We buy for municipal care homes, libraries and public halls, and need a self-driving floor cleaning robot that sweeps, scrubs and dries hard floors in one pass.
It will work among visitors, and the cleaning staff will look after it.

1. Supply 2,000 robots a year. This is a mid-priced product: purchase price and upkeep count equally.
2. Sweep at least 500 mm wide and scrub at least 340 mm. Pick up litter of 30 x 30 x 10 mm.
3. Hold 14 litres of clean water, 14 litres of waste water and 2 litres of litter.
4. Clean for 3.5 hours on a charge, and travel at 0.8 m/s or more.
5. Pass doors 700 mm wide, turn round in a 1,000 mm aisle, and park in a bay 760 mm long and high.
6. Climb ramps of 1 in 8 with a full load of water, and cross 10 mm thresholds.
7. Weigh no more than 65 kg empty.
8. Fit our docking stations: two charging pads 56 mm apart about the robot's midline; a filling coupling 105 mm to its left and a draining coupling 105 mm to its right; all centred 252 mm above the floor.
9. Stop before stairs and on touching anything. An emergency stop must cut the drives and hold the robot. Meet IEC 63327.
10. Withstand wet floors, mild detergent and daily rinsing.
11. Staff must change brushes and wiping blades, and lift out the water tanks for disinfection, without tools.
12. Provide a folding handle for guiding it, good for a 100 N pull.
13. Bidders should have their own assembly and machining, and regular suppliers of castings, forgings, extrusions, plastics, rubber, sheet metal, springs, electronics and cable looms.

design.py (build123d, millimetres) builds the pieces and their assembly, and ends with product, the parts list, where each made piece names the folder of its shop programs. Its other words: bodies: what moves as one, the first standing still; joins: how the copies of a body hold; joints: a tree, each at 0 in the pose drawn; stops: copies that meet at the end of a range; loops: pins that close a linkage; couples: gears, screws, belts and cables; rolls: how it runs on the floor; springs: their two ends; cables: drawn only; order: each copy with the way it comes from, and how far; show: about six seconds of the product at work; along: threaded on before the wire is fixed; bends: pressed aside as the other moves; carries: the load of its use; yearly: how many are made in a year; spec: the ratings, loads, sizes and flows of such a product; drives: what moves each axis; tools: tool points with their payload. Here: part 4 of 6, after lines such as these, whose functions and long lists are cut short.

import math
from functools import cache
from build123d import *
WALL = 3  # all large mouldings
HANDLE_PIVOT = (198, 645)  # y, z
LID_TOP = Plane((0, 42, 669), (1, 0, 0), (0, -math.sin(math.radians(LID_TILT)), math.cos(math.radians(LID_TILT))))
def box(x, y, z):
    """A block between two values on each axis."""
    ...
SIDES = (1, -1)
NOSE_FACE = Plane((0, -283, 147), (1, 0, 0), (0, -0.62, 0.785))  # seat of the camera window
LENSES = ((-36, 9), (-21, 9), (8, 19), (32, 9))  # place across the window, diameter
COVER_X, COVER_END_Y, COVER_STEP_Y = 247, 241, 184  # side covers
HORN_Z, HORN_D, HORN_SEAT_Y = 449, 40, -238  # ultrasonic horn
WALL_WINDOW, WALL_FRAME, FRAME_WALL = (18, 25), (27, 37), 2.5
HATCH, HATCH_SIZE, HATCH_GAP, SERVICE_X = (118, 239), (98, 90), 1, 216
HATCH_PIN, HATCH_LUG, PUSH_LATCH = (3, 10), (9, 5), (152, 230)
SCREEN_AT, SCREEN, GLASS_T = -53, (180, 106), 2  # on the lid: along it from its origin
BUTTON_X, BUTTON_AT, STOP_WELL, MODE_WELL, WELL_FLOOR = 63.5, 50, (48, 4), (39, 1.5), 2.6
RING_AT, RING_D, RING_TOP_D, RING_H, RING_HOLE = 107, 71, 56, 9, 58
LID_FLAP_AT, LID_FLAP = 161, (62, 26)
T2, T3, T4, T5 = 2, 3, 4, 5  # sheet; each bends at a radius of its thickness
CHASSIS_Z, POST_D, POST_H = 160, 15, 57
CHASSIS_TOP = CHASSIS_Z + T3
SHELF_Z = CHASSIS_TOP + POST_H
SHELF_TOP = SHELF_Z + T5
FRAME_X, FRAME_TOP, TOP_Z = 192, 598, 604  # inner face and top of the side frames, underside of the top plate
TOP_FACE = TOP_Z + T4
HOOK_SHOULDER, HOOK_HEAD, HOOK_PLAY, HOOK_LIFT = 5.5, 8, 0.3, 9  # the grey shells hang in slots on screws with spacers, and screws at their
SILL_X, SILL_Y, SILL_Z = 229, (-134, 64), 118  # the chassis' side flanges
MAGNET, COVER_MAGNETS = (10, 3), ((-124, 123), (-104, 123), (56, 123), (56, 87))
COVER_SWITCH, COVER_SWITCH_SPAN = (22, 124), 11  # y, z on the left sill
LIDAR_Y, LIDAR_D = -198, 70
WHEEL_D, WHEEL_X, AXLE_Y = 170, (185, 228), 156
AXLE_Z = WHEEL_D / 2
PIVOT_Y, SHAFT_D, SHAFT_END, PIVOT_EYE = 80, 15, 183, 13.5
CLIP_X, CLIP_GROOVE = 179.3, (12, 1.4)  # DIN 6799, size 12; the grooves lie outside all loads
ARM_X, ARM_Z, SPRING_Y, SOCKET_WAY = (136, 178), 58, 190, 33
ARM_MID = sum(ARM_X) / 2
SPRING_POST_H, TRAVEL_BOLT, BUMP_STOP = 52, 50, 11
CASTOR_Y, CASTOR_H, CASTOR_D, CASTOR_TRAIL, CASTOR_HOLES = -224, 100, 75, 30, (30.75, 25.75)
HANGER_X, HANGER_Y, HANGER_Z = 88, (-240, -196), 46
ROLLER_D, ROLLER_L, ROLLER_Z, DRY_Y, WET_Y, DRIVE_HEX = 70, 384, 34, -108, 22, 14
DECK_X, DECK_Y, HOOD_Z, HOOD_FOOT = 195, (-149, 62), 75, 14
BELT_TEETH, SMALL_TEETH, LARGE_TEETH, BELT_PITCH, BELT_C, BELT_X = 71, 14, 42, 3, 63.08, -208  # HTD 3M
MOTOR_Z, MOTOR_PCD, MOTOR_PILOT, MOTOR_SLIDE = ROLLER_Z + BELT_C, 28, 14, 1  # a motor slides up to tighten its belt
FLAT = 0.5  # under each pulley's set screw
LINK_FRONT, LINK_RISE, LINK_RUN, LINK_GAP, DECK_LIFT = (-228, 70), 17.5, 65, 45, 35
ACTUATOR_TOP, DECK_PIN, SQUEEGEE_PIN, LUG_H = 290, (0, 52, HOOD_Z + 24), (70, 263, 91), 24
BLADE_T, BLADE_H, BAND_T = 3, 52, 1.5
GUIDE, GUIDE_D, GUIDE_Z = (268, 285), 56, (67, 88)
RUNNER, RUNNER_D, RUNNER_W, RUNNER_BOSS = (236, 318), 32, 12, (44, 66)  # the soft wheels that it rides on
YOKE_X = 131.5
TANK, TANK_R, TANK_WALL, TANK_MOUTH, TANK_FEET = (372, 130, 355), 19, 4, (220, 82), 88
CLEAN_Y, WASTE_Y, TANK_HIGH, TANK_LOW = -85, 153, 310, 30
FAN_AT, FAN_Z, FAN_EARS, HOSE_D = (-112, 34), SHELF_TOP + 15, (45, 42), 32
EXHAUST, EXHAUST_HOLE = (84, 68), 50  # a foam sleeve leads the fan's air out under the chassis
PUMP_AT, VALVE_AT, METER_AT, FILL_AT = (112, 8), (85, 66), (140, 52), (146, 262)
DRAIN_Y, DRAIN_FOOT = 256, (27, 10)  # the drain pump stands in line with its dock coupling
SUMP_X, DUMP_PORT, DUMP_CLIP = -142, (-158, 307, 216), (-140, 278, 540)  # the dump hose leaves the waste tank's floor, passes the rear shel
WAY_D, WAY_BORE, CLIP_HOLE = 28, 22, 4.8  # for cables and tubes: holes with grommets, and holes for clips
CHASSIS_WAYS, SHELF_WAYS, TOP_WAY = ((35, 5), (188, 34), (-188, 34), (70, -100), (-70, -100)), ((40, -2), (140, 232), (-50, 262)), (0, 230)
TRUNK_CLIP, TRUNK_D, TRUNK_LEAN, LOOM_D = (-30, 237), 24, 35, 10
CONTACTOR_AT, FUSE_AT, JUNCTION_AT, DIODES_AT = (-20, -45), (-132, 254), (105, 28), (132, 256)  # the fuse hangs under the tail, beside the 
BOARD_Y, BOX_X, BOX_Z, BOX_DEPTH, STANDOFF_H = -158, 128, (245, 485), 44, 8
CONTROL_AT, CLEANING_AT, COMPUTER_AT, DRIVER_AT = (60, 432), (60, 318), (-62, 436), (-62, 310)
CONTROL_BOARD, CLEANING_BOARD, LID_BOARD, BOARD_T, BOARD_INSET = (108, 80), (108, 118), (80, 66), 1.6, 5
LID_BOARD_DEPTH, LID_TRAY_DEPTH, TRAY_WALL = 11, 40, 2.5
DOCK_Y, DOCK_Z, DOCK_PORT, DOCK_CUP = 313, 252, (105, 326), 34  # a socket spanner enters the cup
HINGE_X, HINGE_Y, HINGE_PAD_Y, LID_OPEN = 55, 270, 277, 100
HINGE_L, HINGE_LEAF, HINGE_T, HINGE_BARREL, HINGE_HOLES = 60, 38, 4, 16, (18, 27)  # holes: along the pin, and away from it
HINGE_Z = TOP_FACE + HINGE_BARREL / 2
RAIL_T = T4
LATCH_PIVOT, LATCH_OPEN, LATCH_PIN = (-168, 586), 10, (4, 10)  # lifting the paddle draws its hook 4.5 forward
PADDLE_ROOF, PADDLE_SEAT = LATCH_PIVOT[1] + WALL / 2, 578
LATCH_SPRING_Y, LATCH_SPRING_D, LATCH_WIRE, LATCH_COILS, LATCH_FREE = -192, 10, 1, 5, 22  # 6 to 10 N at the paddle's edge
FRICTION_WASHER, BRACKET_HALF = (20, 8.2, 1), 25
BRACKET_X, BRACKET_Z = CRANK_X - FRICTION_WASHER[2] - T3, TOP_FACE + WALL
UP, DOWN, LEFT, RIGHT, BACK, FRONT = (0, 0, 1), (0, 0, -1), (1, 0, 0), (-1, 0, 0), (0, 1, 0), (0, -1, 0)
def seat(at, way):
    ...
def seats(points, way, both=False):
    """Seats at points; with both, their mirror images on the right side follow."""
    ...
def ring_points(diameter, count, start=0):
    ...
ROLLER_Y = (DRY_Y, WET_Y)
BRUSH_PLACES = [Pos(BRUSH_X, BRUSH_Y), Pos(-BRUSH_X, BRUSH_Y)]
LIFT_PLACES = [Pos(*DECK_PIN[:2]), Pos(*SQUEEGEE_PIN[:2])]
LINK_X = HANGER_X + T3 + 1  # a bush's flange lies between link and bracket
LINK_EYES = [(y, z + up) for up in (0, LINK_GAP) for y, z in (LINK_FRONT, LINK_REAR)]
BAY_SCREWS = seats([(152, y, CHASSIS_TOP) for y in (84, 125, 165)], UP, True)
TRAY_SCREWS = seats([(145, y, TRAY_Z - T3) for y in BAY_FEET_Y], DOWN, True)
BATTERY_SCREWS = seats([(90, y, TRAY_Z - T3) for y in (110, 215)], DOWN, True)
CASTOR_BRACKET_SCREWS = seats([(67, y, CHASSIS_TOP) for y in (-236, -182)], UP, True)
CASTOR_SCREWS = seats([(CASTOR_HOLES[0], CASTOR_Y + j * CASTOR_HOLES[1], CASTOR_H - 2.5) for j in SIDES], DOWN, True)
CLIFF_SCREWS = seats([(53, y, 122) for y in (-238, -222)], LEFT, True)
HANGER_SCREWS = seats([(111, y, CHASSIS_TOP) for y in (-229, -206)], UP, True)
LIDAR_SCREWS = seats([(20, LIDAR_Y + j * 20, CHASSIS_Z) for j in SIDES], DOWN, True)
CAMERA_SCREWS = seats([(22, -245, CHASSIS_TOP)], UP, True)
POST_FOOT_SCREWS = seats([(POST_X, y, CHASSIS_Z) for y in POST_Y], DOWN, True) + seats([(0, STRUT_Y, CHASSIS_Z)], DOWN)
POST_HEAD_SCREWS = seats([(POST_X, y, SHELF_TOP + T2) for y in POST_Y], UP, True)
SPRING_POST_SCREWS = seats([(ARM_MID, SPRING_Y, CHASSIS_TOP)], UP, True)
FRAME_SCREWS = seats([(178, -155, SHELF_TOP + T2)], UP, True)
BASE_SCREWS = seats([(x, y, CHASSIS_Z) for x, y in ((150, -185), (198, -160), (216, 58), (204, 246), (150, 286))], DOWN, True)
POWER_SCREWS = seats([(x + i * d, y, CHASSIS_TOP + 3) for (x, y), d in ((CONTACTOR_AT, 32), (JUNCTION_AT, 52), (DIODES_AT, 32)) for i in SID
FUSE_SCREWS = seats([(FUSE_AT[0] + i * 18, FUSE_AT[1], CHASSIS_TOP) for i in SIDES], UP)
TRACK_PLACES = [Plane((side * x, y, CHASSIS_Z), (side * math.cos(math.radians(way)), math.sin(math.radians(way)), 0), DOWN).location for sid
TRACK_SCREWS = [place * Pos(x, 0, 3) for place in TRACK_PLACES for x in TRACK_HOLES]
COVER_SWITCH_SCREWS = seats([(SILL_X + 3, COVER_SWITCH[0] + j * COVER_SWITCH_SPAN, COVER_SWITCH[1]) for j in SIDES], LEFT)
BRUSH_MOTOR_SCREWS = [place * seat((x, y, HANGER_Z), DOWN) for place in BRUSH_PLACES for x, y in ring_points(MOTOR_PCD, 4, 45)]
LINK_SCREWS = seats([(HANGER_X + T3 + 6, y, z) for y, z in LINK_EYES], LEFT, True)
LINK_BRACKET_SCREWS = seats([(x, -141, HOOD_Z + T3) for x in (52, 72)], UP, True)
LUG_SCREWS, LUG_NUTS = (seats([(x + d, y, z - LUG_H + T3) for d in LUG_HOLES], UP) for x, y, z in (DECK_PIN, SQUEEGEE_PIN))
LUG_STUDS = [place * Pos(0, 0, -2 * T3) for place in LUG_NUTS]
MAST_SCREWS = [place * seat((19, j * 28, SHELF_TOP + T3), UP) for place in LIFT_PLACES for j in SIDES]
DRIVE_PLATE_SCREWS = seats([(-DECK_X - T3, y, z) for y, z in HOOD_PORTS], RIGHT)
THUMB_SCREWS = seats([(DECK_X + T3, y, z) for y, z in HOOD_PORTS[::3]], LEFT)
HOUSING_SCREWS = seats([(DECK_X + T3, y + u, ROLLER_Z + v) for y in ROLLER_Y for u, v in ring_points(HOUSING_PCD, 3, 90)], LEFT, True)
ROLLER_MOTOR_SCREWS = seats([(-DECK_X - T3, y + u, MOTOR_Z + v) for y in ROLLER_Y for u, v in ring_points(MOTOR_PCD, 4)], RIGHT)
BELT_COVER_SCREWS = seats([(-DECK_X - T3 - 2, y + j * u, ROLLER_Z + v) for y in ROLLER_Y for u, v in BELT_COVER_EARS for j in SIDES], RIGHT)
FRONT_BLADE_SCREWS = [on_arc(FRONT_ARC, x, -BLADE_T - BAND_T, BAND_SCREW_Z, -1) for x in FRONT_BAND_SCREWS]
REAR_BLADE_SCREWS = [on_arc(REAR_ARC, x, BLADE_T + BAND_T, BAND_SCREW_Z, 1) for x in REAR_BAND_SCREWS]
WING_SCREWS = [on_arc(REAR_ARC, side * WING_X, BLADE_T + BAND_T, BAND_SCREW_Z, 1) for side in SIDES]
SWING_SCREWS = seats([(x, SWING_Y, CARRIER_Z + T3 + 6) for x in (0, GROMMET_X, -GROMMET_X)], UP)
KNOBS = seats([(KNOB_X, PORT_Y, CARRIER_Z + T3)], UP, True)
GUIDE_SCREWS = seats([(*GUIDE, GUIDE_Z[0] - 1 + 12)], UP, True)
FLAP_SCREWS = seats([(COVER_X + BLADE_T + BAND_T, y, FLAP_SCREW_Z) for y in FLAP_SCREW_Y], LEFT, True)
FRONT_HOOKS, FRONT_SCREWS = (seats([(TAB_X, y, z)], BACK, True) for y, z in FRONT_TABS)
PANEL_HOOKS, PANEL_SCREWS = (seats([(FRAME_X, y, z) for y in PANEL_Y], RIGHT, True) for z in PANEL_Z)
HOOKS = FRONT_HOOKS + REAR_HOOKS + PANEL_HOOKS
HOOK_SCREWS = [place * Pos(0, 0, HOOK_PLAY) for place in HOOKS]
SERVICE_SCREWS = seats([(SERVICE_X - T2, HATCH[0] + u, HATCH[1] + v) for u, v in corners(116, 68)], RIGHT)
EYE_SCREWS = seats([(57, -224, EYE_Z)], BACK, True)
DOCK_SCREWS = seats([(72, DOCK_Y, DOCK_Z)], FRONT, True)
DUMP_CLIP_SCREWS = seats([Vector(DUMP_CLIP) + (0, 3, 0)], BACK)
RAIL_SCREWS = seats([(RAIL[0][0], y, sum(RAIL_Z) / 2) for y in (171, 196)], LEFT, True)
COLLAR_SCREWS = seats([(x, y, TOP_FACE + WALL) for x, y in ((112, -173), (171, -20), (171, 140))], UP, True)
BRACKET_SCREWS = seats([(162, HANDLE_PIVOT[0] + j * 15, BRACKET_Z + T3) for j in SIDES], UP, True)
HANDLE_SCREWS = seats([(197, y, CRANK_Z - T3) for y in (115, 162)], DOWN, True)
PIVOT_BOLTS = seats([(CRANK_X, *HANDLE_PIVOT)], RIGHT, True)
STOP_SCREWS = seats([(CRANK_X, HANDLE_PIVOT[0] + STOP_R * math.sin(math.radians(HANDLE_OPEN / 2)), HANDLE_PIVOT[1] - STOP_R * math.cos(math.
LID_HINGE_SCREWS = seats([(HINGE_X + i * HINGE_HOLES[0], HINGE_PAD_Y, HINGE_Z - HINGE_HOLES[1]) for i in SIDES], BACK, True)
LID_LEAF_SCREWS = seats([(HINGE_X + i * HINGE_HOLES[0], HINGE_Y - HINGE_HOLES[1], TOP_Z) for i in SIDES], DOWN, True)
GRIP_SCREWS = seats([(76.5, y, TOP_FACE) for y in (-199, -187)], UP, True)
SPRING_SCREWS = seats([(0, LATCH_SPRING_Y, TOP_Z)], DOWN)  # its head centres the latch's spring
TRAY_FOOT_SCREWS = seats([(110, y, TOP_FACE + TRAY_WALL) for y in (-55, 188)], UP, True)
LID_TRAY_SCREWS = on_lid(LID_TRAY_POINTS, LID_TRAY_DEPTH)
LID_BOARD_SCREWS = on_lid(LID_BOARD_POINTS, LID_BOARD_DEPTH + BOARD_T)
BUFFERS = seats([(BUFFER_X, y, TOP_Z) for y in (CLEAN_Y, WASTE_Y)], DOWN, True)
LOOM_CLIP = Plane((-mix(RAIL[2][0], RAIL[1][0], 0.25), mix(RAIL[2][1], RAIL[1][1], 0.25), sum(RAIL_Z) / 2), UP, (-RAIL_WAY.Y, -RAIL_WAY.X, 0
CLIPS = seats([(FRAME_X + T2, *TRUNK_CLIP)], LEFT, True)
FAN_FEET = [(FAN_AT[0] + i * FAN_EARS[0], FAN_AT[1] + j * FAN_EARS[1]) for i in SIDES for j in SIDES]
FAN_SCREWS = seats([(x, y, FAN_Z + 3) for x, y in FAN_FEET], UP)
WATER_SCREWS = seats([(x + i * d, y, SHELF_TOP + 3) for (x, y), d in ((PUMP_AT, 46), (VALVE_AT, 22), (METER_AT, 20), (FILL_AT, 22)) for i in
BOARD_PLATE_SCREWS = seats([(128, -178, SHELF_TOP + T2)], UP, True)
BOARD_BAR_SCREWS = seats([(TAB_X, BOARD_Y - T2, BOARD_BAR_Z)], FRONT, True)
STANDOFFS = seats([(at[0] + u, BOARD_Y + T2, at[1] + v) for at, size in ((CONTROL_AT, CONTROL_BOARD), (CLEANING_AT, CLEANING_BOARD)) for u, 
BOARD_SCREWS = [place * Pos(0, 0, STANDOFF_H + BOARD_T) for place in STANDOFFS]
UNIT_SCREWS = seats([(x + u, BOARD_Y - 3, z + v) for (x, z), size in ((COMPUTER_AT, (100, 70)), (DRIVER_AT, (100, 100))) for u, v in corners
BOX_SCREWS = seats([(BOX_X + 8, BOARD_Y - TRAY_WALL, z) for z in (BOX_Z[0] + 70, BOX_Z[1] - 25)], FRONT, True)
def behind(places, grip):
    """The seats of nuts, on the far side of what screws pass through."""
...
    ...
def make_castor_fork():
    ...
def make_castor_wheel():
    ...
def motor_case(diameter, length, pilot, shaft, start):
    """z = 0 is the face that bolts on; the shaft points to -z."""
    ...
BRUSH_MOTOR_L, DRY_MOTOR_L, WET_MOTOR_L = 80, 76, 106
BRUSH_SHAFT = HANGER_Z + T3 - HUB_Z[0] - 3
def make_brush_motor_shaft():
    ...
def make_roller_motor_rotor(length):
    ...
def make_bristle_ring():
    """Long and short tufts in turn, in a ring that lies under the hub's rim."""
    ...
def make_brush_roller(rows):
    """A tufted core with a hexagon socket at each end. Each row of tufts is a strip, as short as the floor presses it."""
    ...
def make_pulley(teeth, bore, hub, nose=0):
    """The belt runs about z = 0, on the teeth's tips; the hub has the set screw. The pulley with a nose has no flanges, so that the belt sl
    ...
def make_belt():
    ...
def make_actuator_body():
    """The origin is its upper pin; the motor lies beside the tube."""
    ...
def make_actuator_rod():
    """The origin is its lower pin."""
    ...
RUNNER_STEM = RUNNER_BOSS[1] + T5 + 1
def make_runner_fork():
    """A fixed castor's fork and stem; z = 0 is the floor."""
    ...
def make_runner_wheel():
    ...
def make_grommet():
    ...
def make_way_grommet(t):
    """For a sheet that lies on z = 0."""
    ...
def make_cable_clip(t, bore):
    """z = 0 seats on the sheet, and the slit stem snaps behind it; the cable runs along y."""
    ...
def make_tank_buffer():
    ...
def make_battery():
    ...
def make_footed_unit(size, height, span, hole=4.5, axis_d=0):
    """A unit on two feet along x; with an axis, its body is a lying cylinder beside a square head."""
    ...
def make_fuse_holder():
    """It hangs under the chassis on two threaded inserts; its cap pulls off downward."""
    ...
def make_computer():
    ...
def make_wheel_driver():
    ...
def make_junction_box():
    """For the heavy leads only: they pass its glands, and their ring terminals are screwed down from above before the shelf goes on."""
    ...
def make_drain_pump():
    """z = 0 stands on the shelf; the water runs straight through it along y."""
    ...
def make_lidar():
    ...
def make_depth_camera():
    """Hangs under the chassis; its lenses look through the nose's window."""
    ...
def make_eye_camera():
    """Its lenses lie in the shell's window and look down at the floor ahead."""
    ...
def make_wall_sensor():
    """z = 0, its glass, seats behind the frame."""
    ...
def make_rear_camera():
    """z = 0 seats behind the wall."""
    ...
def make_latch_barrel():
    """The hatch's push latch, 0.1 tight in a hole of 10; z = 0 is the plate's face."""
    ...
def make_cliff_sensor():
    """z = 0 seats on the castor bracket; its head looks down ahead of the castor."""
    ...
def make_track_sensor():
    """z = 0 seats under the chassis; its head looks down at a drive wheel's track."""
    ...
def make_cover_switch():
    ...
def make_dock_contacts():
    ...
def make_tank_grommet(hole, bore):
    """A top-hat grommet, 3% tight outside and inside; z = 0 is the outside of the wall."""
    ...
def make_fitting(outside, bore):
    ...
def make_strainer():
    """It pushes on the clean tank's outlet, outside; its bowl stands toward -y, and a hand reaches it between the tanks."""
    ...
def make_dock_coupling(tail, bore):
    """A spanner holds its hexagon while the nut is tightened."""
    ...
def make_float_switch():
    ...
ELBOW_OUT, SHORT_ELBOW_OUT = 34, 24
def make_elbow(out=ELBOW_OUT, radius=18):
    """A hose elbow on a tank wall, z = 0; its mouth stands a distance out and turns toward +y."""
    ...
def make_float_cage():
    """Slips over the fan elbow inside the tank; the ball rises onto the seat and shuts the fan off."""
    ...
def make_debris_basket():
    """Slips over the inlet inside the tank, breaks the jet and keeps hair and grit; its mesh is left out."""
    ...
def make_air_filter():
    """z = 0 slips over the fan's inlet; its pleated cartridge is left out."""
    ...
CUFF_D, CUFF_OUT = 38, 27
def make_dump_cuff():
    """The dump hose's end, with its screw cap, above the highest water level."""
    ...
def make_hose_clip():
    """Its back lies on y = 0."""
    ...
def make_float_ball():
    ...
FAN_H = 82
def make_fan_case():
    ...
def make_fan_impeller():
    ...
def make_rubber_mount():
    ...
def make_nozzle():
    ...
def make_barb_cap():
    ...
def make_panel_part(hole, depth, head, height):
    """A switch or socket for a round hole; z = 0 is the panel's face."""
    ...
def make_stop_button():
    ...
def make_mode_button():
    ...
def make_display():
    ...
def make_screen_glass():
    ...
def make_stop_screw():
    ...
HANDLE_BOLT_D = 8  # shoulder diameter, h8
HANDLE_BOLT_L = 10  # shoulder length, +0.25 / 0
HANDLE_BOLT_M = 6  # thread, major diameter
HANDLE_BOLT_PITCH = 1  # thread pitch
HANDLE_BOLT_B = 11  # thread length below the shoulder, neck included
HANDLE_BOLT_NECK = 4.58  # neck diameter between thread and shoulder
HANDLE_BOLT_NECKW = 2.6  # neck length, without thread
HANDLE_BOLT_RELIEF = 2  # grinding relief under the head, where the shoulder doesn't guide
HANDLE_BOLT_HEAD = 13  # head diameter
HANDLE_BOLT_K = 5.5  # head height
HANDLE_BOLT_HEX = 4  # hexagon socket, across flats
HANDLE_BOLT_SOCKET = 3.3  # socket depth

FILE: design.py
def make_handle_bolt_screw():
    down = (Align.CENTER, Align.CENTER, Align.MAX)
    with BuildPart() as screw:
        with Locations((0, 0, HANDLE_BOLT_L + HANDLE_BOLT_K)):
            Cylinder(HANDLE_BOLT_HEAD / 2, HANDLE_BOLT_K, align=down)
        chamfer(screw.edges().group_by(Axis.Z)[-1], 0.04 * HANDLE_BOLT_HEAD)
        with BuildSketch(Plane.XY.offset(HANDLE_BOLT_L + HANDLE_BOLT_K)):
            RegularPolygon(HANDLE_BOLT_HEX / 2, 6, major_radius=False)
        extrude(amount=-HANDLE_BOLT_SOCKET, mode=Mode.SUBTRACT)
        with Locations((0, 0, HANDLE_BOLT_L)):
            Cylinder(0.47 * HANDLE_BOLT_D, HANDLE_BOLT_RELIEF, align=down)
        with Locations((0, 0, HANDLE_BOLT_L - HANDLE_BOLT_RELIEF)):
            Cylinder(HANDLE_BOLT_D / 2, HANDLE_BOLT_L - HANDLE_BOLT_RELIEF, align=down)  # the ground shoulder
        chamfer(screw.edges().group_by(Axis.Z)[0], 0.03 * HANDLE_BOLT_D)
        Cylinder(HANDLE_BOLT_NECK / 2, HANDLE_BOLT_NECKW, align=down)
        with Locations((0, 0, -HANDLE_BOLT_NECKW)):
            Cylinder(HANDLE_BOLT_M / 2, HANDLE_BOLT_B - HANDLE_BOLT_NECKW, align=down)  # the thread, at its major diameter
        chamfer(screw.edges().group_by(Axis.Z)[0], 0.6 * HANDLE_BOLT_PITCH)
    return screw.part


DISC_SPRING, THRUST_WASHER = (16, 8.2, 0.6), (16, 8.4, 1.6)  # DIN 2093 B 16; ISO 7089 M8
DISC_ROOM = HANDLE_BOLT_L - 2 * FRICTION_WASHER[2] - T3 - THRUST_WASHER[2]


def make_disc_springs():
    """Four in turn, 4.2 high when free. They press with 280 N, and the two friction washers then hold 1 N m. z = 0 lies on the thrust washer."""
    (outside, inside, t), pitch = DISC_SPRING, (DISC_ROOM + 0.2) / 4
    rims = [((outside, inside)[k % 2] / 2, k * pitch) for k in range(5)]
    return solid_of(*(turned([(r0, z0), (r1, z1 - t), (r1, z1 + 0.02), (r0, z0 + t)]) for (r0, z0), (r1, z1) in zip(rims, rims[1:])))


HINGE_SPLIT, HINGE_PIN = 7, 8  # where the two barrels meet


def hinge_key(sweep, grow=0.0):
    """The stop key inside a hinge's barrel, or the room in which it turns."""
    section = [(x, HINGE_Y, HINGE_Z + r) for x, r in ((HINGE_SPLIT - 8 - grow, 0), (HINGE_SPLIT + 1, 0), (HINGE_SPLIT + 1, 6.8 + grow), (HINGE_SPLIT - 8 - grow, 6.8 + grow))]
    return Solid.revolve(Face(Wire.make_polygon(section)), sweep, Axis((0, HINGE_Y, HINGE_Z), RIGHT))


def hinge_barrel(diameter, start, end):
    return rod(diameter, (start, HINGE_Y, HINGE_Z), (end, HINGE_Y, HINGE_Z))


def leaf_holes(places, depth):
    return [Pos(-HINGE_X, 0, 0) * hole for hole in bores(places[:2], 5, depth)]


def make_hinge_leaf():
    """The fixed half of a torque hinge, about x = 0; it hangs on the rail's front."""
    half, r = HINGE_L / 2, HINGE_BARREL / 2
    plate = (HINGE_Y - r, HINGE_Y - r + HINGE_T)
    return solid_of(box((-half, half), plate, (HINGE_Z - HINGE_LEAF, HINGE_Z - r - 0.3)), box((-half, HINGE_SPLIT), plate, (HINGE_Z - r - 1, HINGE_Z)), hinge_barrel(HINGE_BARREL, -half, HINGE_SPLIT),
                    less=[hinge_barrel(HINGE_PIN + 0.04, -half, half), hinge_key(90 + LID_OPEN, 0.1), *leaf_holes(LID_HINGE_SCREWS, 16)])


def make_hinge_arm():
    """Its moving half, with the pin; it lies on the top plate."""
    half, r, start = HINGE_L / 2, HINGE_BARREL / 2, HINGE_SPLIT + 0.2
    plate = (TOP_FACE, TOP_FACE + HINGE_T)
    return solid_of(box((-half, half), (HINGE_Y - HINGE_LEAF, HINGE_Y - r - 0.3), plate), box((start, half), (HINGE_Y - r - 1, HINGE_Y), plate), hinge_barrel(HINGE_BARREL, start, half),
                    hinge_barrel(HINGE_PIN, 1 - half, half), hinge_key(90), less=leaf_holes(LID_LEAF_SCREWS, 9))


# ================================================================ places
def sideways(x, y, z, way=None):
    """A frame with its z across the robot (outward, unless a way is given) and its y up."""
    way = way or math.copysign(1, x)
    return Plane((x, y, z), (0, way, 0), (way, 0, 0)).location


def in_lid(x, y, z):
    return LID_TOP.location * Pos(x, y, z)


def facing_front(at, y):
    return Plane((at[0], y, at[1]), LEFT, FRONT).location


CLEAN_TANK, WASTE_TANK = Pos(0, CLEAN_Y, SHELF_TOP), Pos(0, WASTE_Y, SHELF_TOP)
PORTS = {f"{name} {use}": place * port_seat(port) for name, place, ports in (("clean", CLEAN_TANK, CLEAN_PORTS), ("waste", WASTE_TANK, WASTE_PORTS)) for use, port in ports.items()}
FITTINGS, FLOAT_SWITCHES = [PORTS[name] for name in ("clean outlet", "clean fill", "clean vent")], [PORTS["clean level"], PORTS["waste level"]]
ELBOWS = [PORTS["waste inlet"], PORTS["waste fan"] * Rot(0, 0, 180), PORTS["waste dump"]]
DUMP_ELBOW = DUMP_SEAT.location * Rot(0, 0, 180)
FLOAT_CAGE, BASKET = Pos(PORTS["waste fan"].position + Vector(0, 36, 0)), Pos(PORTS["waste inlet"].position - Vector(0, 42, 0))
FILTER = Pos(*FAN_AT, FAN_Z + FAN_H + 5)
HUBS = [sideways(side * ARM_X[1], AXLE_Y, AXLE_Z) for side in SIDES]
POSTS = [Pos(place.position.X, place.position.Y, CHASSIS_TOP) for place in POST_FOOT_SCREWS]
SPRING_SEATS = [Pos(side * ARM_MID, SPRING_Y) for side in SIDES]
SPRING_POST_Z = CHASSIS_Z - T3 - SPRING_POST_H
PIVOT_BUSHES = [sideways(side * x, PIVOT_Y, AXLE_Z, side * way) for x, way in ((ARM_X[0], -1), (ARM_X[1], 1), (YOKE_X, -1)) for side in SIDES]
SHAFT_CLIP_PLACES = [sideways(side * (CLIP_X + 0.05), PIVOT_Y, AXLE_Z) * Rot(0, 0, 90) for side in SIDES]
LINKS = [sideways(side * (LINK_X + T3 / 2) - T3 / 2, y, z, 1) * Rot(0, 0, -math.degrees(math.atan2(LINK_RISE, LINK_RUN))) for side in SIDES for y, z in LINK_EYES[::2]]
LINK_BUSHES = [sideways(side * LINK_X, y, z, -side) for side in SIDES for y, z in LINK_EYES]
PULLEYS = [[sideways(BELT_X, y, z) for y in ROLLER_Y] for z in (ROLLER_Z, MOTOR_Z)]
ROLLER_MOTORS = [sideways(-DECK_X, y, MOTOR_Z, 1) for y in ROLLER_Y]
BEARINGS = [sideways(x, y, ROLLER_Z, 1) for y in ROLLER_Y for x in (-DECK_X, BEARING[2] - DECK_X, DECK_X - BEARING[2])]
LIFT_PINS = [(x, y, height) for x, y, z in (DECK_PIN, SQUEEGEE_PIN) for height in (z, ACTUATOR_TOP)]
GUIDES = [Pos(side * GUIDE[0], GUIDE[1], GUIDE_Z[0]) for side in SIDES]
RUNNERS = [Pos(side * RUNNER[0], RUNNER[1]) for side in SIDES]
SWITCH_MAGNET = seat((COVER_X - WALL - MAGNET[1], COVER_SWITCH[0], COVER_SWITCH[1] - 3), RIGHT)
CASTOR = Pos(0, CASTOR_Y, CASTOR_H)
STOP_BUTTON, MODE_BUTTON = in_lid(-BUTTON_X, BUTTON_AT, -STOP_WELL[1]), in_lid(BUTTON_X, BUTTON_AT, -MODE_WELL[1])
SWITCH_PLACE, SOCKET_PLACE = sideways(SERVICE_X, *POWER_SWITCH), sideways(SERVICE_X, *CHARGE_SOCKET)
LATCH_PLACE = sideways(SERVICE_X, *PUSH_LATCH)
WALL_SENSORS = [Plane((side * at.X, at.Y, at.Z), (side * across_way.X, across_way.Y, across_way.Z), (side * out.X, out.Y, out.Z)).location
                for side in SIDES for at, across_way, out in [(WALL_FACE.offset(-FRAME_WALL).origin, WALL_FACE.x_dir, WALL_FACE.z_dir)]]
BRACKETS = [Pos(side * BRACKET_X, *HANDLE_PIVOT) * Rot(0, 0, 90 - 90 * side) for side in SIDES]
PIVOT_STACKS = seats([(BRACKET_X - FRICTION_WASHER[2], *HANDLE_PIVOT)], RIGHT, True)
CLINCHED = [(sheet, place) for sheet, places in CLINCH_NUTS.items() for place in places]
LOCK_NUTS = behind(LINK_SCREWS + SWING_SCREWS, 6 + T3) + behind(CASTOR_SCREWS, 2.5 + T3) + behind(NOZZLES, T3) + behind(PIVOT_BOLTS, T3)

# Each size of screw, and the seats that take it
SCREWS = {
    "ISO7045 M3x6": BELT_COVER_SCREWS + BOARD_SCREWS + POWER_SCREWS + TRACK_SCREWS + COVER_SWITCH_SCREWS,
    "ISO7045 M3x8": CLIFF_SCREWS + LIDAR_SCREWS + CAMERA_SCREWS + BRUSH_MOTOR_SCREWS + HOUSING_SCREWS + ROLLER_MOTOR_SCREWS,
    "ISO7380 M4x8": FAN_SCREWS + WATER_SCREWS + UNIT_SCREWS + BOX_SCREWS + FUSE_SCREWS + SPRING_SCREWS,
    "ISO7380 M5x8": FRAME_SCREWS + MAST_SCREWS + BOARD_PLATE_SCREWS + BOARD_BAR_SCREWS + LID_LEAF_SCREWS,
    "ISO7380 M5x10": BAY_SCREWS + TRAY_SCREWS + CASTOR_BRACKET_SCREWS + HANGER_SCREWS + RAIL_SCREWS + COLLAR_SCREWS + TRAY_FOOT_SCREWS,
    "ISO7380 M5x12": BATTERY_SCREWS + LINK_BRACKET_SCREWS + LUG_SCREWS + DRIVE_PLATE_SCREWS + BRACKET_SCREWS,
    "ISO7380 M5x16": LID_HINGE_SCREWS,
    "ISO7380 M6x12": POST_FOOT_SCREWS,
    "ISO7380 M6x16": CASTOR_SCREWS + POST_HEAD_SCREWS + SPRING_POST_SCREWS,
    "TAPPING 2.9x9.5": EYE_SCREWS + DOCK_SCREWS + LID_BOARD_SCREWS,
    "TAPPING 2.9x13": FLAP_SCREWS,
    "TAPPING 4.2x13": BASE_SCREWS + HOOK_SCREWS + FRONT_SCREWS + PANEL_SCREWS + SERVICE_SCREWS + LID_TRAY_SCREWS + DUMP_CLIP_SCREWS,
    "TAPPING 4.2x16": GRIP_SCREWS + HANDLE_SCREWS,
}

if __name__ == "__main__":
    assembly = Compound(children=[
        make_chassis(),  # Chassis-1
        make_left_bay_wall(),  # Left bay wall-1
        make_right_bay_wall(),  # Right bay wall-1
        make_battery_tray(),  # Battery tray-1
        make_battery(),  # Battery-1
        make_castor_bracket(),  # Castor bracket-1
        CASTOR * make_castor_plate(),  # Castor plate-1
        CASTOR * make_castor_fork(),  # Castor fork-1
        CASTOR * sideways(0, CASTOR_TRAIL, CASTOR_D / 2 - CASTOR_H, 1) * make_castor_wheel(),  # Castor wheel-1
        *[Plane((side * 50, -240, 122), BACK, (side, 0, 0)).location * make_cliff_sensor() for side in SIDES],  # Cliff sensor
        *[place * make_track_sensor() for place in TRACK_PLACES],  # Track sensor
        sideways(SILL_X, *COVER_SWITCH) * make_cover_switch(),  # Cover switch-1
        make_left_hanger(),  # Left hanger-1
        make_right_hanger(),  # Right hanger-1
        Pos(0, LIDAR_Y, CHASSIS_TOP) * make_lidar(),  # Lidar-1
        make_depth_camera(),  # Depth camera-1
        Pos(*CONTACTOR_AT, CHASSIS_TOP) * make_footed_unit((50, 36), 44, 32, 3.4),  # Contactor-1
        make_fuse_holder(),  # Fuse-1
        Pos(*JUNCTION_AT, CHASSIS_TOP) * make_junction_box(),  # Junction box-1
        Pos(*DIODES_AT, CHASSIS_TOP) * make_footed_unit((50, 26), 18, 32, 3.4),  # Charge diodes-1
        *[place * make_post() for place in POSTS],  # Post
        *[Pos(*at, CHASSIS_Z) * make_way_grommet(T3) for at in CHASSIS_WAYS],  # Chassis grommet
        # wheels
        *[place * Pos(0, 0, SPRING_POST_Z) * make_spring_post() for place in SPRING_SEATS],  # Spring post
        sideways(0, PIVOT_Y, AXLE_Z, 1) * make_pivot_shaft(),  # Pivot shaft-1
        *[place * make_e_clip(CLIP_GROOVE[0], 23, 1.3) for place in SHAFT_CLIP_PLACES],  # Shaft clip
        *[place * make_bush(SHAFT_D, T3) for place in PIVOT_BUSHES],  # Pivot bush
        Pos(ARM_MID, 0) * make_left_wheel_arm(),  # Left wheel arm-1
        Pos(-ARM_MID, 0) * make_right_wheel_arm(),  # Right wheel arm-1
        *[place * Pos(0, 0, ARM_Z + T4) * make_wheel_spring() for place in SPRING_SEATS],  # Wheel spring
        *[place * seat((0, 0, SPRING_POST_Z - TRAVEL_BOLT), DOWN) * make_shoulder_screw(TRAVEL_BOLT, 10) for place in SPRING_SEATS],  # Travel bolt
        *[place * Pos(0, 0, SPRING_POST_Z - BUMP_STOP) * make_ring(18, 7.7, BUMP_STOP) for place in SPRING_SEATS],  # Bump stop
        *[place * Pos(0, 0, SPRING_POST_Z - TRAVEL_BOLT) * make_ring(20, 7.7, 3) for place in SPRING_SEATS],  # Rebound stop
        *[place * make_hub_stator() for place in HUBS],  # Hub stator
        *[place * make_hub_rotor() for place in HUBS],  # Hub rotor
        *[place * make_tyre() for place in HUBS],  # Tyre
        *[place * Pos(0, 0, -T4 - 8) * make_nut(16, 24, 8) for place in HUBS],  # Axle nut
        # side brushes
        *[place * Pos(0, 0, HANGER_Z + T3) * motor_case(36, BRUSH_MOTOR_L, 18, 8, 45) for place in BRUSH_PLACES],  # Brush motor
        *[place * Pos(0, 0, HANGER_Z + T3) * make_brush_motor_shaft() for place in BRUSH_PLACES],  # Brush motor shaft
        *[place * make_brush_hub() for place in BRUSH_PLACES],  # Brush hub
        *[place * make_bristle_ring() for place in BRUSH_PLACES],  # Bristle ring
        *[place * make_flat_thumb_screw() for place in [hub * seat((0, 0, HUB_Z[0]), DOWN) for hub in BRUSH_PLACES] + [band * Pos(0, 0, 0.03) for band in FRONT_BLADE_SCREWS + REAR_BLADE_SCREWS]],  # Flat thumb screw
        # cleaning deck
        make_deck_hood(),  # Deck hood-1
        make_drive_plate(),  # Drive plate-1
        make_service_end(),  # Service end-1
        *[place * make_deck_screw() for place in THUMB_SCREWS],  # Deck thumb screw
        *[sideways(-DECK_X, y, ROLLER_Z, 1) * make_drive_housing() for y in ROLLER_Y],  # Drive housing
        *[sideways(DECK_X, y, ROLLER_Z, -1) * make_idle_housing() for y in ROLLER_Y],  # Idle housing
        *[place * make_bearing_outer() for place in BEARINGS],  # Bearing outer
        *[place * make_bearing_inner() for place in BEARINGS],  # Bearing inner
        *[sideways(2 * BEARING[2] - DECK_X, y, ROLLER_Z) * make_drive_spindle() for y in ROLLER_Y],  # Drive spindle
        *[sideways(DECK_X - BEARING[2], y, ROLLER_Z) * make_idle_spindle() for y in ROLLER_Y],  # Idle spindle
        *[sideways(DECK_X + 0.1, y, ROLLER_Z) * make_e_clip(10, 20, 1.2) for y in ROLLER_Y],  # Spindle clip
        sideways(0, DRY_Y, ROLLER_Z, 1) * make_brush_roller(6),  # Dry roller-1
        sideways(0, WET_Y, ROLLER_Z, 1) * make_brush_roller(18),  # Wet roller-1
        ROLLER_MOTORS[0] * motor_case(42, DRY_MOTOR_L, MOTOR_PILOT, 6, 0),  # Dry motor-1
        ROLLER_MOTORS[0] * make_roller_motor_rotor(DRY_MOTOR_L),  # Dry motor rotor-1
        ROLLER_MOTORS[1] * motor_case(42, WET_MOTOR_L, MOTOR_PILOT, 6, 0),  # Wet motor-1
        ROLLER_MOTORS[1] * make_roller_motor_rotor(WET_MOTOR_L),  # Wet motor rotor-1
        *[place * make_pulley(LARGE_TEETH, BEARING[0], 22, -BELT_X - DECK_X) for place in PULLEYS[0]],  # Roller pulley
        *[place * make_pulley(SMALL_TEETH, 6, 16) for place in PULLEYS[1]],  # Motor pulley
        *[place * seat((r - FLAT + 5, 0, 9.8), LEFT) * make_set_screw() for places, r in zip(PULLEYS, (BEARING[0] / 2, 3)) for place in places],  # Set screw
        *[place * make_belt() for place in PULLEYS[0]],  # Belt
        *[sideways(-DECK_X - T3, y, ROLLER_Z) * make_belt_cover() for y in ROLLER_Y],  # Belt cover
        make_dust_bin(),  # Dust bin-1
        make_bin_lip(),  # Bin lip-1
        *[place * make_nozzle() for place in NOZZLES],  # Nozzle
        NOZZLES[0] * seat((-12, 0, 6), RIGHT) * make_barb_cap(),  # Barb cap-1
        make_left_link_bracket(),  # Left link bracket-1
        make_right_link_bracket(),  # Right link bracket-1
        *[place * make_deck_link() for place in LINKS],  # Deck link
        *[place * make_bush(8, 4.5) for place in LINK_BUSHES + [SWING_SCREWS[0] * Pos(0, 0, -1)]],  # Link bush
        *[place * make_shoulder_screw(6, 11) for place in LINK_SCREWS + SWING_SCREWS],  # Pivot screw
        # lifts
        *[Pos(pin) * make_lift_lug() for pin in (DECK_PIN, SQUEEGEE_PIN)],  # Lift lug
        *[place * make_lift_mast() for place in LIFT_PLACES],  # Lift mast
        *[place * Pos(0, 0, ACTUATOR_TOP) * make_actuator_body() for place in LIFT_PLACES],  # Actuator
        *[Pos(pin) * make_actuator_rod() for pin in (DECK_PIN, SQUEEGEE_PIN)],  # Actuator rod
        *[sideways(x + 8.1, y, z, 1) * make_clevis_pin() for x, y, z in LIFT_PINS],  # Clevis pin

        *[sideways(x + 8 - PIN_GRIP, y, z, -1) * Rot(0, 0, 180) * make_e_clip(5, 11, 0.7) for x, y, z in LIFT_PINS],  # Pin clip
        # squeegee
        make_squeegee_yoke(),  # Squeegee yoke-1
        *[place * make_disc(5, 15) for place in LUG_STUDS],  # Clinch stud
        make_squeegee_carrier(),  # Squeegee carrier-1
        *[place * make_grommet() for place in SWING_SCREWS[1:]],  # Grommet
        *[place * make_runner_fork() for place in RUNNERS],  # Runner fork
        *[place * sideways(0, 0, RUNNER_D / 2, 1) * make_runner_wheel() for place in RUNNERS],  # Runner wheel
        *[place * Pos(0, 0, RUNNER_BOSS[1]) * Rot(0, 0, 90 + 90 * side) * make_lever_nut() for side, place in zip(SIDES, RUNNERS)],  # Lever nut
        make_squeegee_frame(),  # Squeegee frame-1
        make_front_blade(),  # Front blade-1
        make_rear_blade(),  # Rear blade-1
        make_front_band(),  # Front band-1
        make_rear_band(),  # Rear band-1
        *[place * make_wing_screw() for place in WING_SCREWS],  # Wing screw
        *[place * make_star_knob() for place in KNOBS],  # Star knob
        *[place * make_guide_roller() for place in GUIDES],  # Guide roller
        *[place * Pos(0, 0, GUIDE_H) * make_guide_cap() for place in GUIDES],  # Guide cap
        *[place * make_shoulder_screw(12, 10) for place in GUIDE_SCREWS],  # Guide screw
        # base covers
        make_base_cover(),  # Base cover-1
        make_tail_cover(),  # Tail cover-1
        make_bumper(),  # Bumper-1
        make_tape_switch(),  # Tape switch-1
        make_left_light_strip(),  # Left light strip-1
        make_right_light_strip(),  # Right light strip-1
        make_led_strip(),  # Left LED strip-1
        other_side(make_led_strip()),  # Right LED strip-1
        NOSE_FACE.location * make_camera_window(),  # Camera window-1
        *[NOSE_FACE.location * Pos(x, 0) * make_disc(d - 0.1, 1.6) for x, d in LENSES if d < 10],  # Small lens
        *[NOSE_FACE.location * Pos(x, 0) * make_disc(d - 0.1, 1.6) for x, d in LENSES if d > 10],  # Large lens
        make_left_cover(),  # Left cover-1
        make_right_cover(),  # Right cover-1
        *[sideways(x, 0, 0, 1) * make_side_skirt() for x in (COVER_X, -COVER_X - BLADE_T)],  # Side skirt
        *[sideways(x, 0, 0, 1) * make_skirt_strip() for x in (COVER_X + BLADE_T, -COVER_X - BLADE_T - BAND_T)],  # Skirt strip
        *[place * Pos(0, 0, -MAGNET[1]) * make_disc(*MAGNET) for place in MAGNET_SEATS + [SWITCH_MAGNET]],  # Magnet
        # frame, fan and water
        make_shelf(),  # Shelf-1
        make_left_frame(),  # Left frame-1
        make_right_frame(),  # Right frame-1
        make_hinge_rail(),  # Hinge rail-1
        *[Pos(*at, SHELF_Z) * make_way_grommet(T5) for at in SHELF_WAYS],  # Shelf grommet
        *[sideways(*place.position) * Rot(0, 0, side * TRUNK_LEAN) * make_cable_clip(T2, TRUNK_D) for side, place in zip(SIDES, CLIPS)],  # Trunk clip
        LOOM_CLIP * make_cable_clip(RAIL_T, LOOM_D),  # Loom clip-1
        *[Pos(x, y, SHELF_TOP) * make_rubber_mount() for x, y in FAN_FEET],  # Fan mount
        Pos(*FAN_AT, FAN_Z) * make_fan_case(),  # Fan-1
        Pos(*FAN_AT, FAN_Z) * make_fan_impeller(),  # Fan impeller-1
        FILTER * make_air_filter(),  # Air filter-1
        Pos(*FAN_AT, CHASSIS_TOP) * make_ring(*EXHAUST, FAN_Z - CHASSIS_TOP + 1),  # Exhaust sleeve-1
        Pos(*PUMP_AT, SHELF_TOP) * make_footed_unit((80, 38), 40, 46, axis_d=32),  # Water pump-1
        *[Pos(*at, SHELF_TOP) * make_footed_unit((32, 24), 48, 22) for at in (VALVE_AT, FILL_AT)],  # Solenoid valve
        Pos(*METER_AT, SHELF_TOP) * make_footed_unit((28, 26), 28, 20),  # Flow meter-1
        Pos(-DOCK_PORT[0], DRAIN_Y, SHELF_TOP) * make_drain_pump(),  # Drain pump-1
        CLEAN_TANK * make_clean_tank(),  # Clean tank-1
        WASTE_TANK * make_waste_tank(),  # Waste tank-1
        *[place * Pos(0, 0, TANK[2] - GASKET_T) * make_tank_gasket() for place in (CLEAN_TANK, WASTE_TANK)],  # Tank gasket
        *[place * Pos(0, 0, TANK[2]) * make_tank_cover() for place in (CLEAN_TANK, WASTE_TANK)],  # Tank cover
        *[place * make_tank_grommet(*TUBE_PORT) for place in FITTINGS],  # Tube grommet
        *[place * make_tank_grommet(*SWITCH_PORT) for place in FLOAT_SWITCHES + [PORTS["waste drain"]]],  # Switch grommet
        *[place * make_tank_grommet(*HOSE_PORT) for place in ELBOWS + [DUMP_ELBOW]],  # Hose grommet
        *[place * make_fitting(TUBE_PORT[1], 5) for place in FITTINGS],  # Hose fitting
        PORTS["waste drain"] * make_fitting(SWITCH_PORT[1], 13),  # Drain fitting-1
        PORTS["clean outlet"] * make_strainer(),  # Strainer-1
        *[place * make_float_switch() for place in FLOAT_SWITCHES],  # Float switch
        ELBOWS[0] * make_elbow(SHORT_ELBOW_OUT),  # Inlet elbow-1
        *[place * make_elbow() for place in ELBOWS[1:]],  # Hose elbow
        FLOAT_CAGE * make_float_cage(),  # Float cage-1
        FLOAT_CAGE * Pos(0, 0, -60.4) * make_float_ball(),  # Float ball-1
        BASKET * make_debris_basket(),  # Debris basket-1
        DUMP_ELBOW * make_elbow(SHORT_ELBOW_OUT),  # Dump elbow-1
        Pos(DUMP_CLIP) * make_hose_clip(),  # Hose clip-1
        Pos(DUMP_CLIP) * Pos(0, CUFF_OUT) * make_dump_cuff(),  # Dump cuff-1
        # boards
        make_board_plate(),  # Board plate-1
        *[place * make_ring(4.2, 3, STANDOFF_H) for place in STANDOFFS],  # Standoff
        facing_front(CONTROL_AT, BOARD_Y + T2 - STANDOFF_H) * make_control_board(),  # Control board-1
        facing_front(CLEANING_AT, BOARD_Y + T2 - STANDOFF_H) * make_cleaning_board(),  # Cleaning board-1
        facing_front(COMPUTER_AT, BOARD_Y) * make_computer(),  # Computer-1
        facing_front(DRIVER_AT, BOARD_Y) * make_wheel_driver(),  # Wheel driver-1
        make_board_cover(),  # Board cover-1
        # grey shell
        make_front_shell(),  # Front shell-1
        make_eye_camera(),  # Upper camera-1
        facing_front((0, HORN_Z), HORN_SEAT_Y) * make_sensor_horn(),  # Sensor horn-1
        facing_front((0, HORN_Z), HORN_SEAT_Y + 6) * make_disc(9.9, 7),  # Ultrasonic sensor-1
        make_left_panel(),  # Left panel-1
        make_right_panel(),  # Right panel-1
        *[place * make_wall_sensor() for place in WALL_SENSORS],  # Wall sensor
        make_service_plate(),  # Service plate-1
        SWITCH_PLACE * make_panel_part(19, 20, 22, 3),  # Power switch-1
        SOCKET_PLACE * make_panel_part(20, 14, 24, 8),  # Charge socket-1
        make_hatch(),  # Hatch-1
        *[place * Pos(0, 0, -HATCH_PIN[1]) * make_disc(*HATCH_PIN) for place in HATCH_PINS],  # Hatch pin
        LATCH_PLACE * make_latch_barrel(),  # Push latch-1
        LATCH_PLACE * Pos(0, 0, PLUNGER_OUT - 16) * make_disc(6.6, 16),  # Push latch plunger-1
        LATCH_PLACE * Pos(0, 0, PLUNGER_OUT) * make_disc(*STRIKE),  # Strike plate-1
        make_rear_shell(),  # Rear shell-1
        make_dock_contacts(),  # Dock contacts-1
        DOCK_PORTS[0] * make_dock_coupling(TUBE_PORT[1], 5),  # Fill coupling-1
        DOCK_PORTS[1] * make_dock_coupling(SWITCH_PORT[1], 13),  # Drain coupling-1
        REAR_EYE_SEAT.location * make_rear_camera(),  # Rear camera-1
        *[place * Pos(0, 0, -depth - 3) * make_nut(20, 24, 3) for place, depth in (*((port, WALL) for port in DOCK_PORTS), (SOCKET_PLACE, T2))],  # Panel nut M20
        *[place * Pos(0, 0, -depth - 3) * make_nut(19, 22, 3) for place, depth in ((SWITCH_PLACE, T2), (MODE_BUTTON, WELL_FLOOR))],  # Panel nut M19
        STOP_BUTTON * Pos(0, 0, -WELL_FLOOR - 2.5) * make_nut(16, 19, 2.5),  # Panel nut M16-1
        # the top: plate, latch, collar, handle and lid
        make_top_plate(),  # Top plate-1
        Pos(*TOP_WAY, TOP_Z) * make_way_grommet(T4),  # Top grommet-1
        *[place * make_tank_buffer() for place in BUFFERS],  # Tank buffer
        make_grip_cup(),  # Grip cup-1
        make_paddle(),  # Paddle-1
        *[place * Pos(0, 0, -LATCH_PIN[1]) * make_disc(*LATCH_PIN) for place in LATCH_PINS],  # Latch pin
        Pos(0, LATCH_SPRING_Y, PADDLE_ROOF) * make_latch_spring(),  # Latch spring-1
        make_collar(),  # Collar-1
        make_handle(),  # Handle-1
        make_left_crank(),  # Left crank-1
        make_right_crank(),  # Right crank-1
        *[place * make_handle_bracket() for place in BRACKETS],  # Handle bracket
        *[place * make_stop_screw() for place in STOP_SCREWS],  # Stop screw
        *[place * make_handle_bolt_screw() for place in PIVOT_BOLTS],  # Handle bolt
        *[place * Pos(0, 0, -k * (T3 + FRICTION_WASHER[2]) - FRICTION_WASHER[2]) * make_ring(*FRICTION_WASHER) for place in PIVOT_STACKS for k in (0, 1)],  # Friction washer
        *[place * make_ring(*THRUST_WASHER) for place in PIVOT_STACKS],  # Thrust washer
        *[place * Pos(0, 0, THRUST_WASHER[2]) * make_disc_springs() for place in PIVOT_STACKS],  # Disc springs
        LID_TOP.location * make_lid(),  # Lid-1
        LID_TOP.location * make_lid_tray(),  # Lid tray-1
        *[Pos(side * HINGE_X, 0) * make_hinge_leaf() for side in SIDES],  # Hinge leaf
        *[Pos(side * HINGE_X, 0) * make_hinge_arm() for side in SIDES],  # Hinge arm
        in_lid(0, SCREEN_AT, -GLASS_T) * make_screen_glass(),  # Screen glass-1
        in_lid(0, SCREEN_AT, -GLASS_T - WELL_FLOOR) * make_display(),  # Display-1
        STOP_BUTTON * make_ring(STOP_WELL[0] - 2, 16.2, 1),  # Legend plate-1
        STOP_BUTTON * make_stop_button(),  # Stop button-1
        MODE_BUTTON * make_mode_button(),  # Mode button-1
        in_lid(0, RING_AT, 0) * make_light_ring(),  # Light ring-1
        in_lid(0, RING_AT, RING_H - 2) * make_ring_cap(),  # Ring cap-1
        in_lid(0, LID_FLAP_AT, 0) * make_lid_flap(),  # Lid flap-1
        in_lid(0, RING_AT, -LID_BOARD_DEPTH - BOARD_T) * make_lid_board(),  # Lid board-1
        # screws and nuts
        *[place * make_clinch_nut(5, 8.7, CLINCH_HOLE) for _, place in CLINCHED],  # Clinch nut M5
        *[place * make_clinch_nut(4, 7.9, SMALL_CLINCH_HOLE) for place in SMALL_CLINCH_NUTS],  # Clinch nut M4
        *[place * make_lock_nut(6) for place in LOCK_NUTS],  # Lock nut M6
        *[place * make_lock_nut(5) for place in LUG_NUTS],  # Lock nut M5
        *[place * Pos(0, 0, -T2) * make_ring(HOOK_SHOULDER, 4.3, T2 + HOOK_PLAY) for place in HOOKS],  # Hook spacer
        *[place * make_screw(3, 6) for place in SCREWS["ISO7045 M3x6"]],  # Screw M3x6
        *[place * make_screw(3, 8) for place in SCREWS["ISO7045 M3x8"]],  # Screw M3x8
        *[place * make_screw(4, 8) for place in SCREWS["ISO7380 M4x8"]],  # Screw M4x8
        *[place * make_screw(5, 8) for place in SCREWS["ISO7380 M5x8"]],  # Screw M5x8
        *[place * make_screw(5, 10) for place in SCREWS["ISO7380 M5x10"]],  # Screw M5x10
        *[place * make_screw(5, 12) for place in SCREWS["ISO7380 M5x12"]],  # Screw M5x12
        *[place * make_screw(5, 16) for place in SCREWS["ISO7380 M5x16"]],  # Screw M5x16
        *[place * make_screw(6, 12) for place in SCREWS["ISO7380 M6x12"]],  # Screw M6x12
        *[place * make_screw(6, 16) for place in SCREWS["ISO7380 M6x16"]],  # Screw M6x16
        *[place * make_screw(2.9, 9.5) for place in SCREWS["TAPPING 2.9x9.5"]],  # Screw 2.9x9.5
        *[place * make_screw(2.9, 13) for place in SCREWS["TAPPING 2.9x13"]],  # Screw 2.9x13
        *[place * make_screw(4.2, 13) for place in SCREWS["TAPPING 4.2x13"]],  # Screw 4.2x13
        *[place * make_screw(4.2, 16) for place in SCREWS["TAPPING 4.2x16"]],  # Screw 4.2x16
    ])


# ================================================================ product
STEEL, STAINLESS, PLASTIC = "mild steel S235", "stainless steel 304", "PC-ABS"
SHEET_ALUMINIUM, BAR_ALUMINIUM = "aluminium 5052-H32", "aluminium 6061-T6"
GREY, DARK, BLACK, RED = "#c4c6c9 plastic", "#45464b plastic", "#1b1b1d plastic", "#e8433f plastic"
MADE = {  # material and finish
    (STEEL, "zinc steel"): ["Chassis", "Left bay wall", "Right bay wall", "Battery tray", "Castor bracket", "Left hanger", "Right hanger", "Squeegee yoke", "Left link bracket", "Right link bracket", "Deck link", "Lift lug", "Lift mast", "Service plate", "Hinge rail"],
    ("structural steel S355", "zinc steel"): ["Left wheel arm", "Right wheel arm"],
    ("alloy steel 42CrMo4", "chrome"): ["Pivot shaft"],
    (SHEET_ALUMINIUM, "black paint"): ["Shelf"],
    (STAINLESS, "stainless steel"): ["Squeegee carrier", "Skirt strip", "Drive plate", "Service end", "Latch spring"],
    (STAINLESS, "black paint"): ["Front band", "Rear band", "Lever nut"],
    ("structural steel S355", "black paint"): ["Left crank", "Right crank", "Handle bracket"],
    (SHEET_ALUMINIUM, "aluminium"): ["Left frame", "Right frame", "Top plate", "Board plate"],
    (BAR_ALUMINIUM, "aluminium"): ["Post", "Spring post", "Drive housing", "Idle housing"],
    ("aluminium 6063-T6", "aluminium"): ["Deck hood"],
    ("stainless steel 303", "stainless steel"): ["Drive spindle", "Idle spindle"],
    ("spring steel", "zinc steel"): ["Wheel spring"],
    ("aluminium A380", "black paint"): ["Squeegee frame"],
    ("ABS", GREY): ["Front shell", "Left panel", "Right panel", "Rear shell", "Hatch"],
    ("ABS", "white plastic"): ["Sensor horn"],
    (PLASTIC, DARK): ["Lid"],
    ("TPU", DARK): ["Lid flap"],
    (PLASTIC, BLACK): ["Base cover", "Tail cover", "Left cover", "Right cover", "Collar", "Grip cup", "Lid tray", "Belt cover", "Guide cap", "Dust bin", "Tank cover"],
    ("PC-ABS V0", BLACK): ["Board cover"],
    ("PA6-GF30", BLACK): ["Handle", "Paddle", "Brush hub"],
    ("PC", "#bfe9ff plastic"): ["Left light strip", "Right light strip"],
    ("PC", "#16d3ee plastic"): ["Light ring"],
    ("acrylic", "#303036 plastic"): ["Camera window", "Ring cap"],
    ("TPU", "black rubber"): ["Guide roller"],
    ("rubber NR", RED): ["Side skirt", "Front blade", "Rear blade"],
    ("rubber EPDM", "black rubber"): ["Bumper", "Bin lip"],
    ("foam", "black rubber"): ["Tank gasket"],
    ("HDPE", "#dfe8ee plastic"): ["Clean tank"],
    ("HDPE", "#6d7278 plastic"): ["Waste tank"],
    ("FR4", "green"): ["Control board", "Cleaning board", "Lid board"],
}
PITCH = {3: 0.5, 4: 0.7, 5: 0.8, 6: 1}


def thread(d, start, end, male=False, pitch=None):
    return {"male": male, "d": d, "pitch": pitch or PITCH[d], "from": list(start), "to": list(end)}


def stud(d, start, end, pitch=None):
    return [thread(d, (0, 0, start), (0, 0, end), True, pitch)]


def tapped(d, points, start, end, pitch=None):
    return [thread(d, (x, y, start), (x, y, end), False, pitch) for x, y in points]


def tapped_under(d, places, start, end):
    return [thread(d, (place * Pos(0, 0, -start)).position, (place * Pos(0, 0, -end)).position) for place in places]


def unit(name, grams, finish="black plastic", material="ABS", threads=(), **more):
    return {"bought": name, "grams": grams, "finish": finish, "material": material, **({"threads": list(threads)} if threads else {}), **more}


def steel_unit(name, grams, threads=(), finish="zinc steel"):
    return unit(name, grams, finish, STEEL, threads)


def rubber_unit(name, grams, threads=()):
    return unit(name, grams, "black rubber", "rubber NBR", threads)


def cased_unit(name, grams, threads=(), finish="aluminium"):
    return unit(name, grams, finish, BAR_ALUMINIUM, threads)


AXIS = [(0, 0)]
HUB_MOTOR = "brushless hub motor 24 V 150 W, tyre 170, with Hall sensors, 1024-line encoder and parking brake"
BRUSH_MOTOR = "planetary gear motor 36 mm, 24 V 20 W, 27:1, sealed"
DRY_MOTOR, WET_MOTOR = (f"brushless motor 42 mm, 24 V {power} W, {rpm} rpm, with built-in driver, two leads, sealed" for power, rpm in ((40, 2500), (80, 1500)))
ACTUATOR = "linear actuator 24 V 10 W, 300 N, stroke 40, self-locking, with end switches and 10 mm of sprung float"
FAN = "brushless suction motor for wet duty, with fan, 24 V 120 W, 8 kPa"
CASTOR_UNIT, HINGE, FLOAT_VALVE = "swivel castor 75, plate 77 x 67", "torque hinge 60 x 76, 7 N m, with stops, tapped M5", "float shut-off valve 32"
RUNNER_UNIT, PUSH_LATCH_UNIT = "fixed castor 32 x 12, soft polyurethane tread, sealed bearing, stem M6", "magnetic push latch 10 x 20, 6 mm travel"
BOUGHT = {
    **{"Screw " + size.split()[1]: {"bought": size} for size in SCREWS},  # the machine screws carry a locking patch
    "Set screw": {"bought": "ISO4026 M4x5"},
    "Axle nut": {"bought": "ISO4035 M16x1.5"},
    "Stop screw": {"bought": "ISO4762 M5x6"},
    "Thrust washer": {"bought": "ISO7089 M8"},
    "Hatch pin": {"bought": "ISO2338 3x10"},
    "Latch pin": {"bought": "ISO2338 4x10"},
    "Lock nut M6": {"bought": "ISO7040 M6"},
    "Lock nut M5": {"bought": "ISO7040 M5"},
    "Shaft clip": {"bought": "DIN6799 12"},
    "Spindle clip": {"bought": "DIN6799 10"},
    "Pin clip": {"bought": "DIN6799 5"},
    "Clinch nut M5": {"bought": "CLINCH M5"},
    "Clinch nut M4": {"bought": "CLINCH M4"},
    "Clinch stud": {"bought": "STUD M5x15"},
    "Standoff": {"bought": "STANDOFF M3x8"},
    "Magnet": {"bought": "MAGNET 10x3"},
    "Bearing outer": {"bought": "BEARING 6001"},
    "Bearing inner": {"bought": "BEARING 6001"},
    "Travel bolt": steel_unit("shoulder screw 8 x 50, M6", 27, stud(6, -TRAVEL_BOLT, -TRAVEL_BOLT - 10)),
    "Pivot screw": steel_unit("shoulder screw 8 x 6, M6, stainless", 9, stud(6, -6, -17), "stainless steel"),
    "Guide screw": steel_unit("shoulder screw 8 x 12, M6, stainless", 12, stud(6, -12, -22), "stainless steel"),
    "Handle bolt": unit("shoulder screw 8 x 10, M6, ISO 7379, 12.9", 11.1, "blackened steel", "alloy steel 12.9", stud(6, -HANDLE_BOLT_NECKW, -HANDLE_BOLT_B)),
    "Friction washer": unit("friction washer 20 x 8.2 x 1", 0.4, "#5a4030 plastic", "phenolic laminate"),
    "Disc springs": unit("stack of 4 disc springs DIN 2093 B, 16 x 8.2 x 0.6", 2.8, "blackened steel", "spring steel", flexible=True),
    "Push latch": unit(PUSH_LATCH_UNIT, 1.5, "#8a8d90 plastic", "acetal (POM)"),
    "Push latch plunger": unit(PUSH_LATCH_UNIT, 1.3, "white plastic", "acetal (POM)"),  # its stroke is left out
    "Strike plate": steel_unit("strike plate 15 x 1.5, for a magnetic latch", 2),
    "Hook spacer": steel_unit("spacer 5.5 x 4.3 x 2.3", 0.2),
    "Flat thumb screw": steel_unit("knurled thumb screw M4 x 12, stainless, with locking patch", 9, stud(4, 0, -12), "stainless steel"),
    "Deck thumb screw": steel_unit("knurled thumb screw M5 x 12, stainless", 15, stud(5, 0, -12), "stainless steel"),
    "Clevis pin": steel_unit("grooved clevis pin 6 x 19, stainless", 5, finish="stainless steel"),
    "Wing screw": steel_unit("wing screw M4 x 12, stainless", 8, stud(4, 0, -12), "blackened steel"),
    "Star knob": unit("star knob 30, stud M6 x 15", 14, material="PA6", threads=stud(6, 0, -15)),
    **{f"Panel nut M{d}": unit(f"panel nut M{d}x{pitch}", 3, "brass", "brass C360", tapped(d, AXIS, 0, height, pitch)) for d, pitch, height in ((16, 1, 2.5), (19, 1, 3), (20, 1.5, 3))},
    "Pivot bush": unit("flanged polymer bush 15 x 17 x 4", 1, "#8a8d90 plastic", "acetal (POM)"),
    "Link bush": unit("flanged polymer bush 8 x 10 x 5.5", 1, "#8a8d90 plastic", "acetal (POM)"),
    "Bump stop": rubber_unit("rubber spring 18 x 8 x 11", 3),
    "Rebound stop": rubber_unit("rubber washer 20 x 8 x 3", 1),
    "Grommet": rubber_unit("rubber bushing 20 x 8", 2),
    "Fan mount": rubber_unit("rubber mount 15 x 15, M4", 7, stud(4, 0, -10) + tapped(4, AXIS, FAN_Z - SHELF_TOP, FAN_Z - SHELF_TOP - 7)),
    "Tank buffer": rubber_unit("rubber buffer 15 x 25, stud M4", 8, stud(4, 0, -10)),
    **{f"{name} grommet": unit(f"cable grommet {WAY_D} x {WAY_BORE}, for sheet {t}", 3, "black rubber", "rubber EPDM") for name, t in (("Chassis", T3), ("Shelf", T5), ("Top", T4))},
    **{f"{name} clip": unit(f"push-mount cable tie, for a hole {CLIP_HOLE} in sheet {t}", 1, material="PA6") for name, t in (("Trunk", T2), ("Loom", RAIL_T))},
    "Battery": unit("LiFePO4 pack 25.6 V 42 Ah, with protection board and thermistor", 9000, threads=tapped_under(5, BATTERY_SCREWS, T3, 13)),
    "Castor plate": steel_unit(CASTOR_UNIT, 150),
    "Castor fork": steel_unit(CASTOR_UNIT, 110),
    "Castor wheel": unit(CASTOR_UNIT, 110, "#55585c plastic", "PA6"),
    "Runner fork": steel_unit(RUNNER_UNIT, 28, stud(6, RUNNER_D + 7, RUNNER_STEM), "black paint"),
    "Runner wheel": unit(RUNNER_UNIT, 12, material="PA6"),
    "Hub stator": steel_unit(HUB_MOTOR, 1400, stud(16, -T4, -15, 1.5), "copper"),
    "Hub rotor": cased_unit(HUB_MOTOR, 1100),
    "Tyre": rubber_unit(HUB_MOTOR, 450),
    "Brush motor": steel_unit(BRUSH_MOTOR, 290, tapped(3, ring_points(MOTOR_PCD, 4, 45), 0, 7)),
    "Brush motor shaft": steel_unit(BRUSH_MOTOR, 70, tapped(4, AXIS, -BRUSH_SHAFT, 12 - BRUSH_SHAFT)),
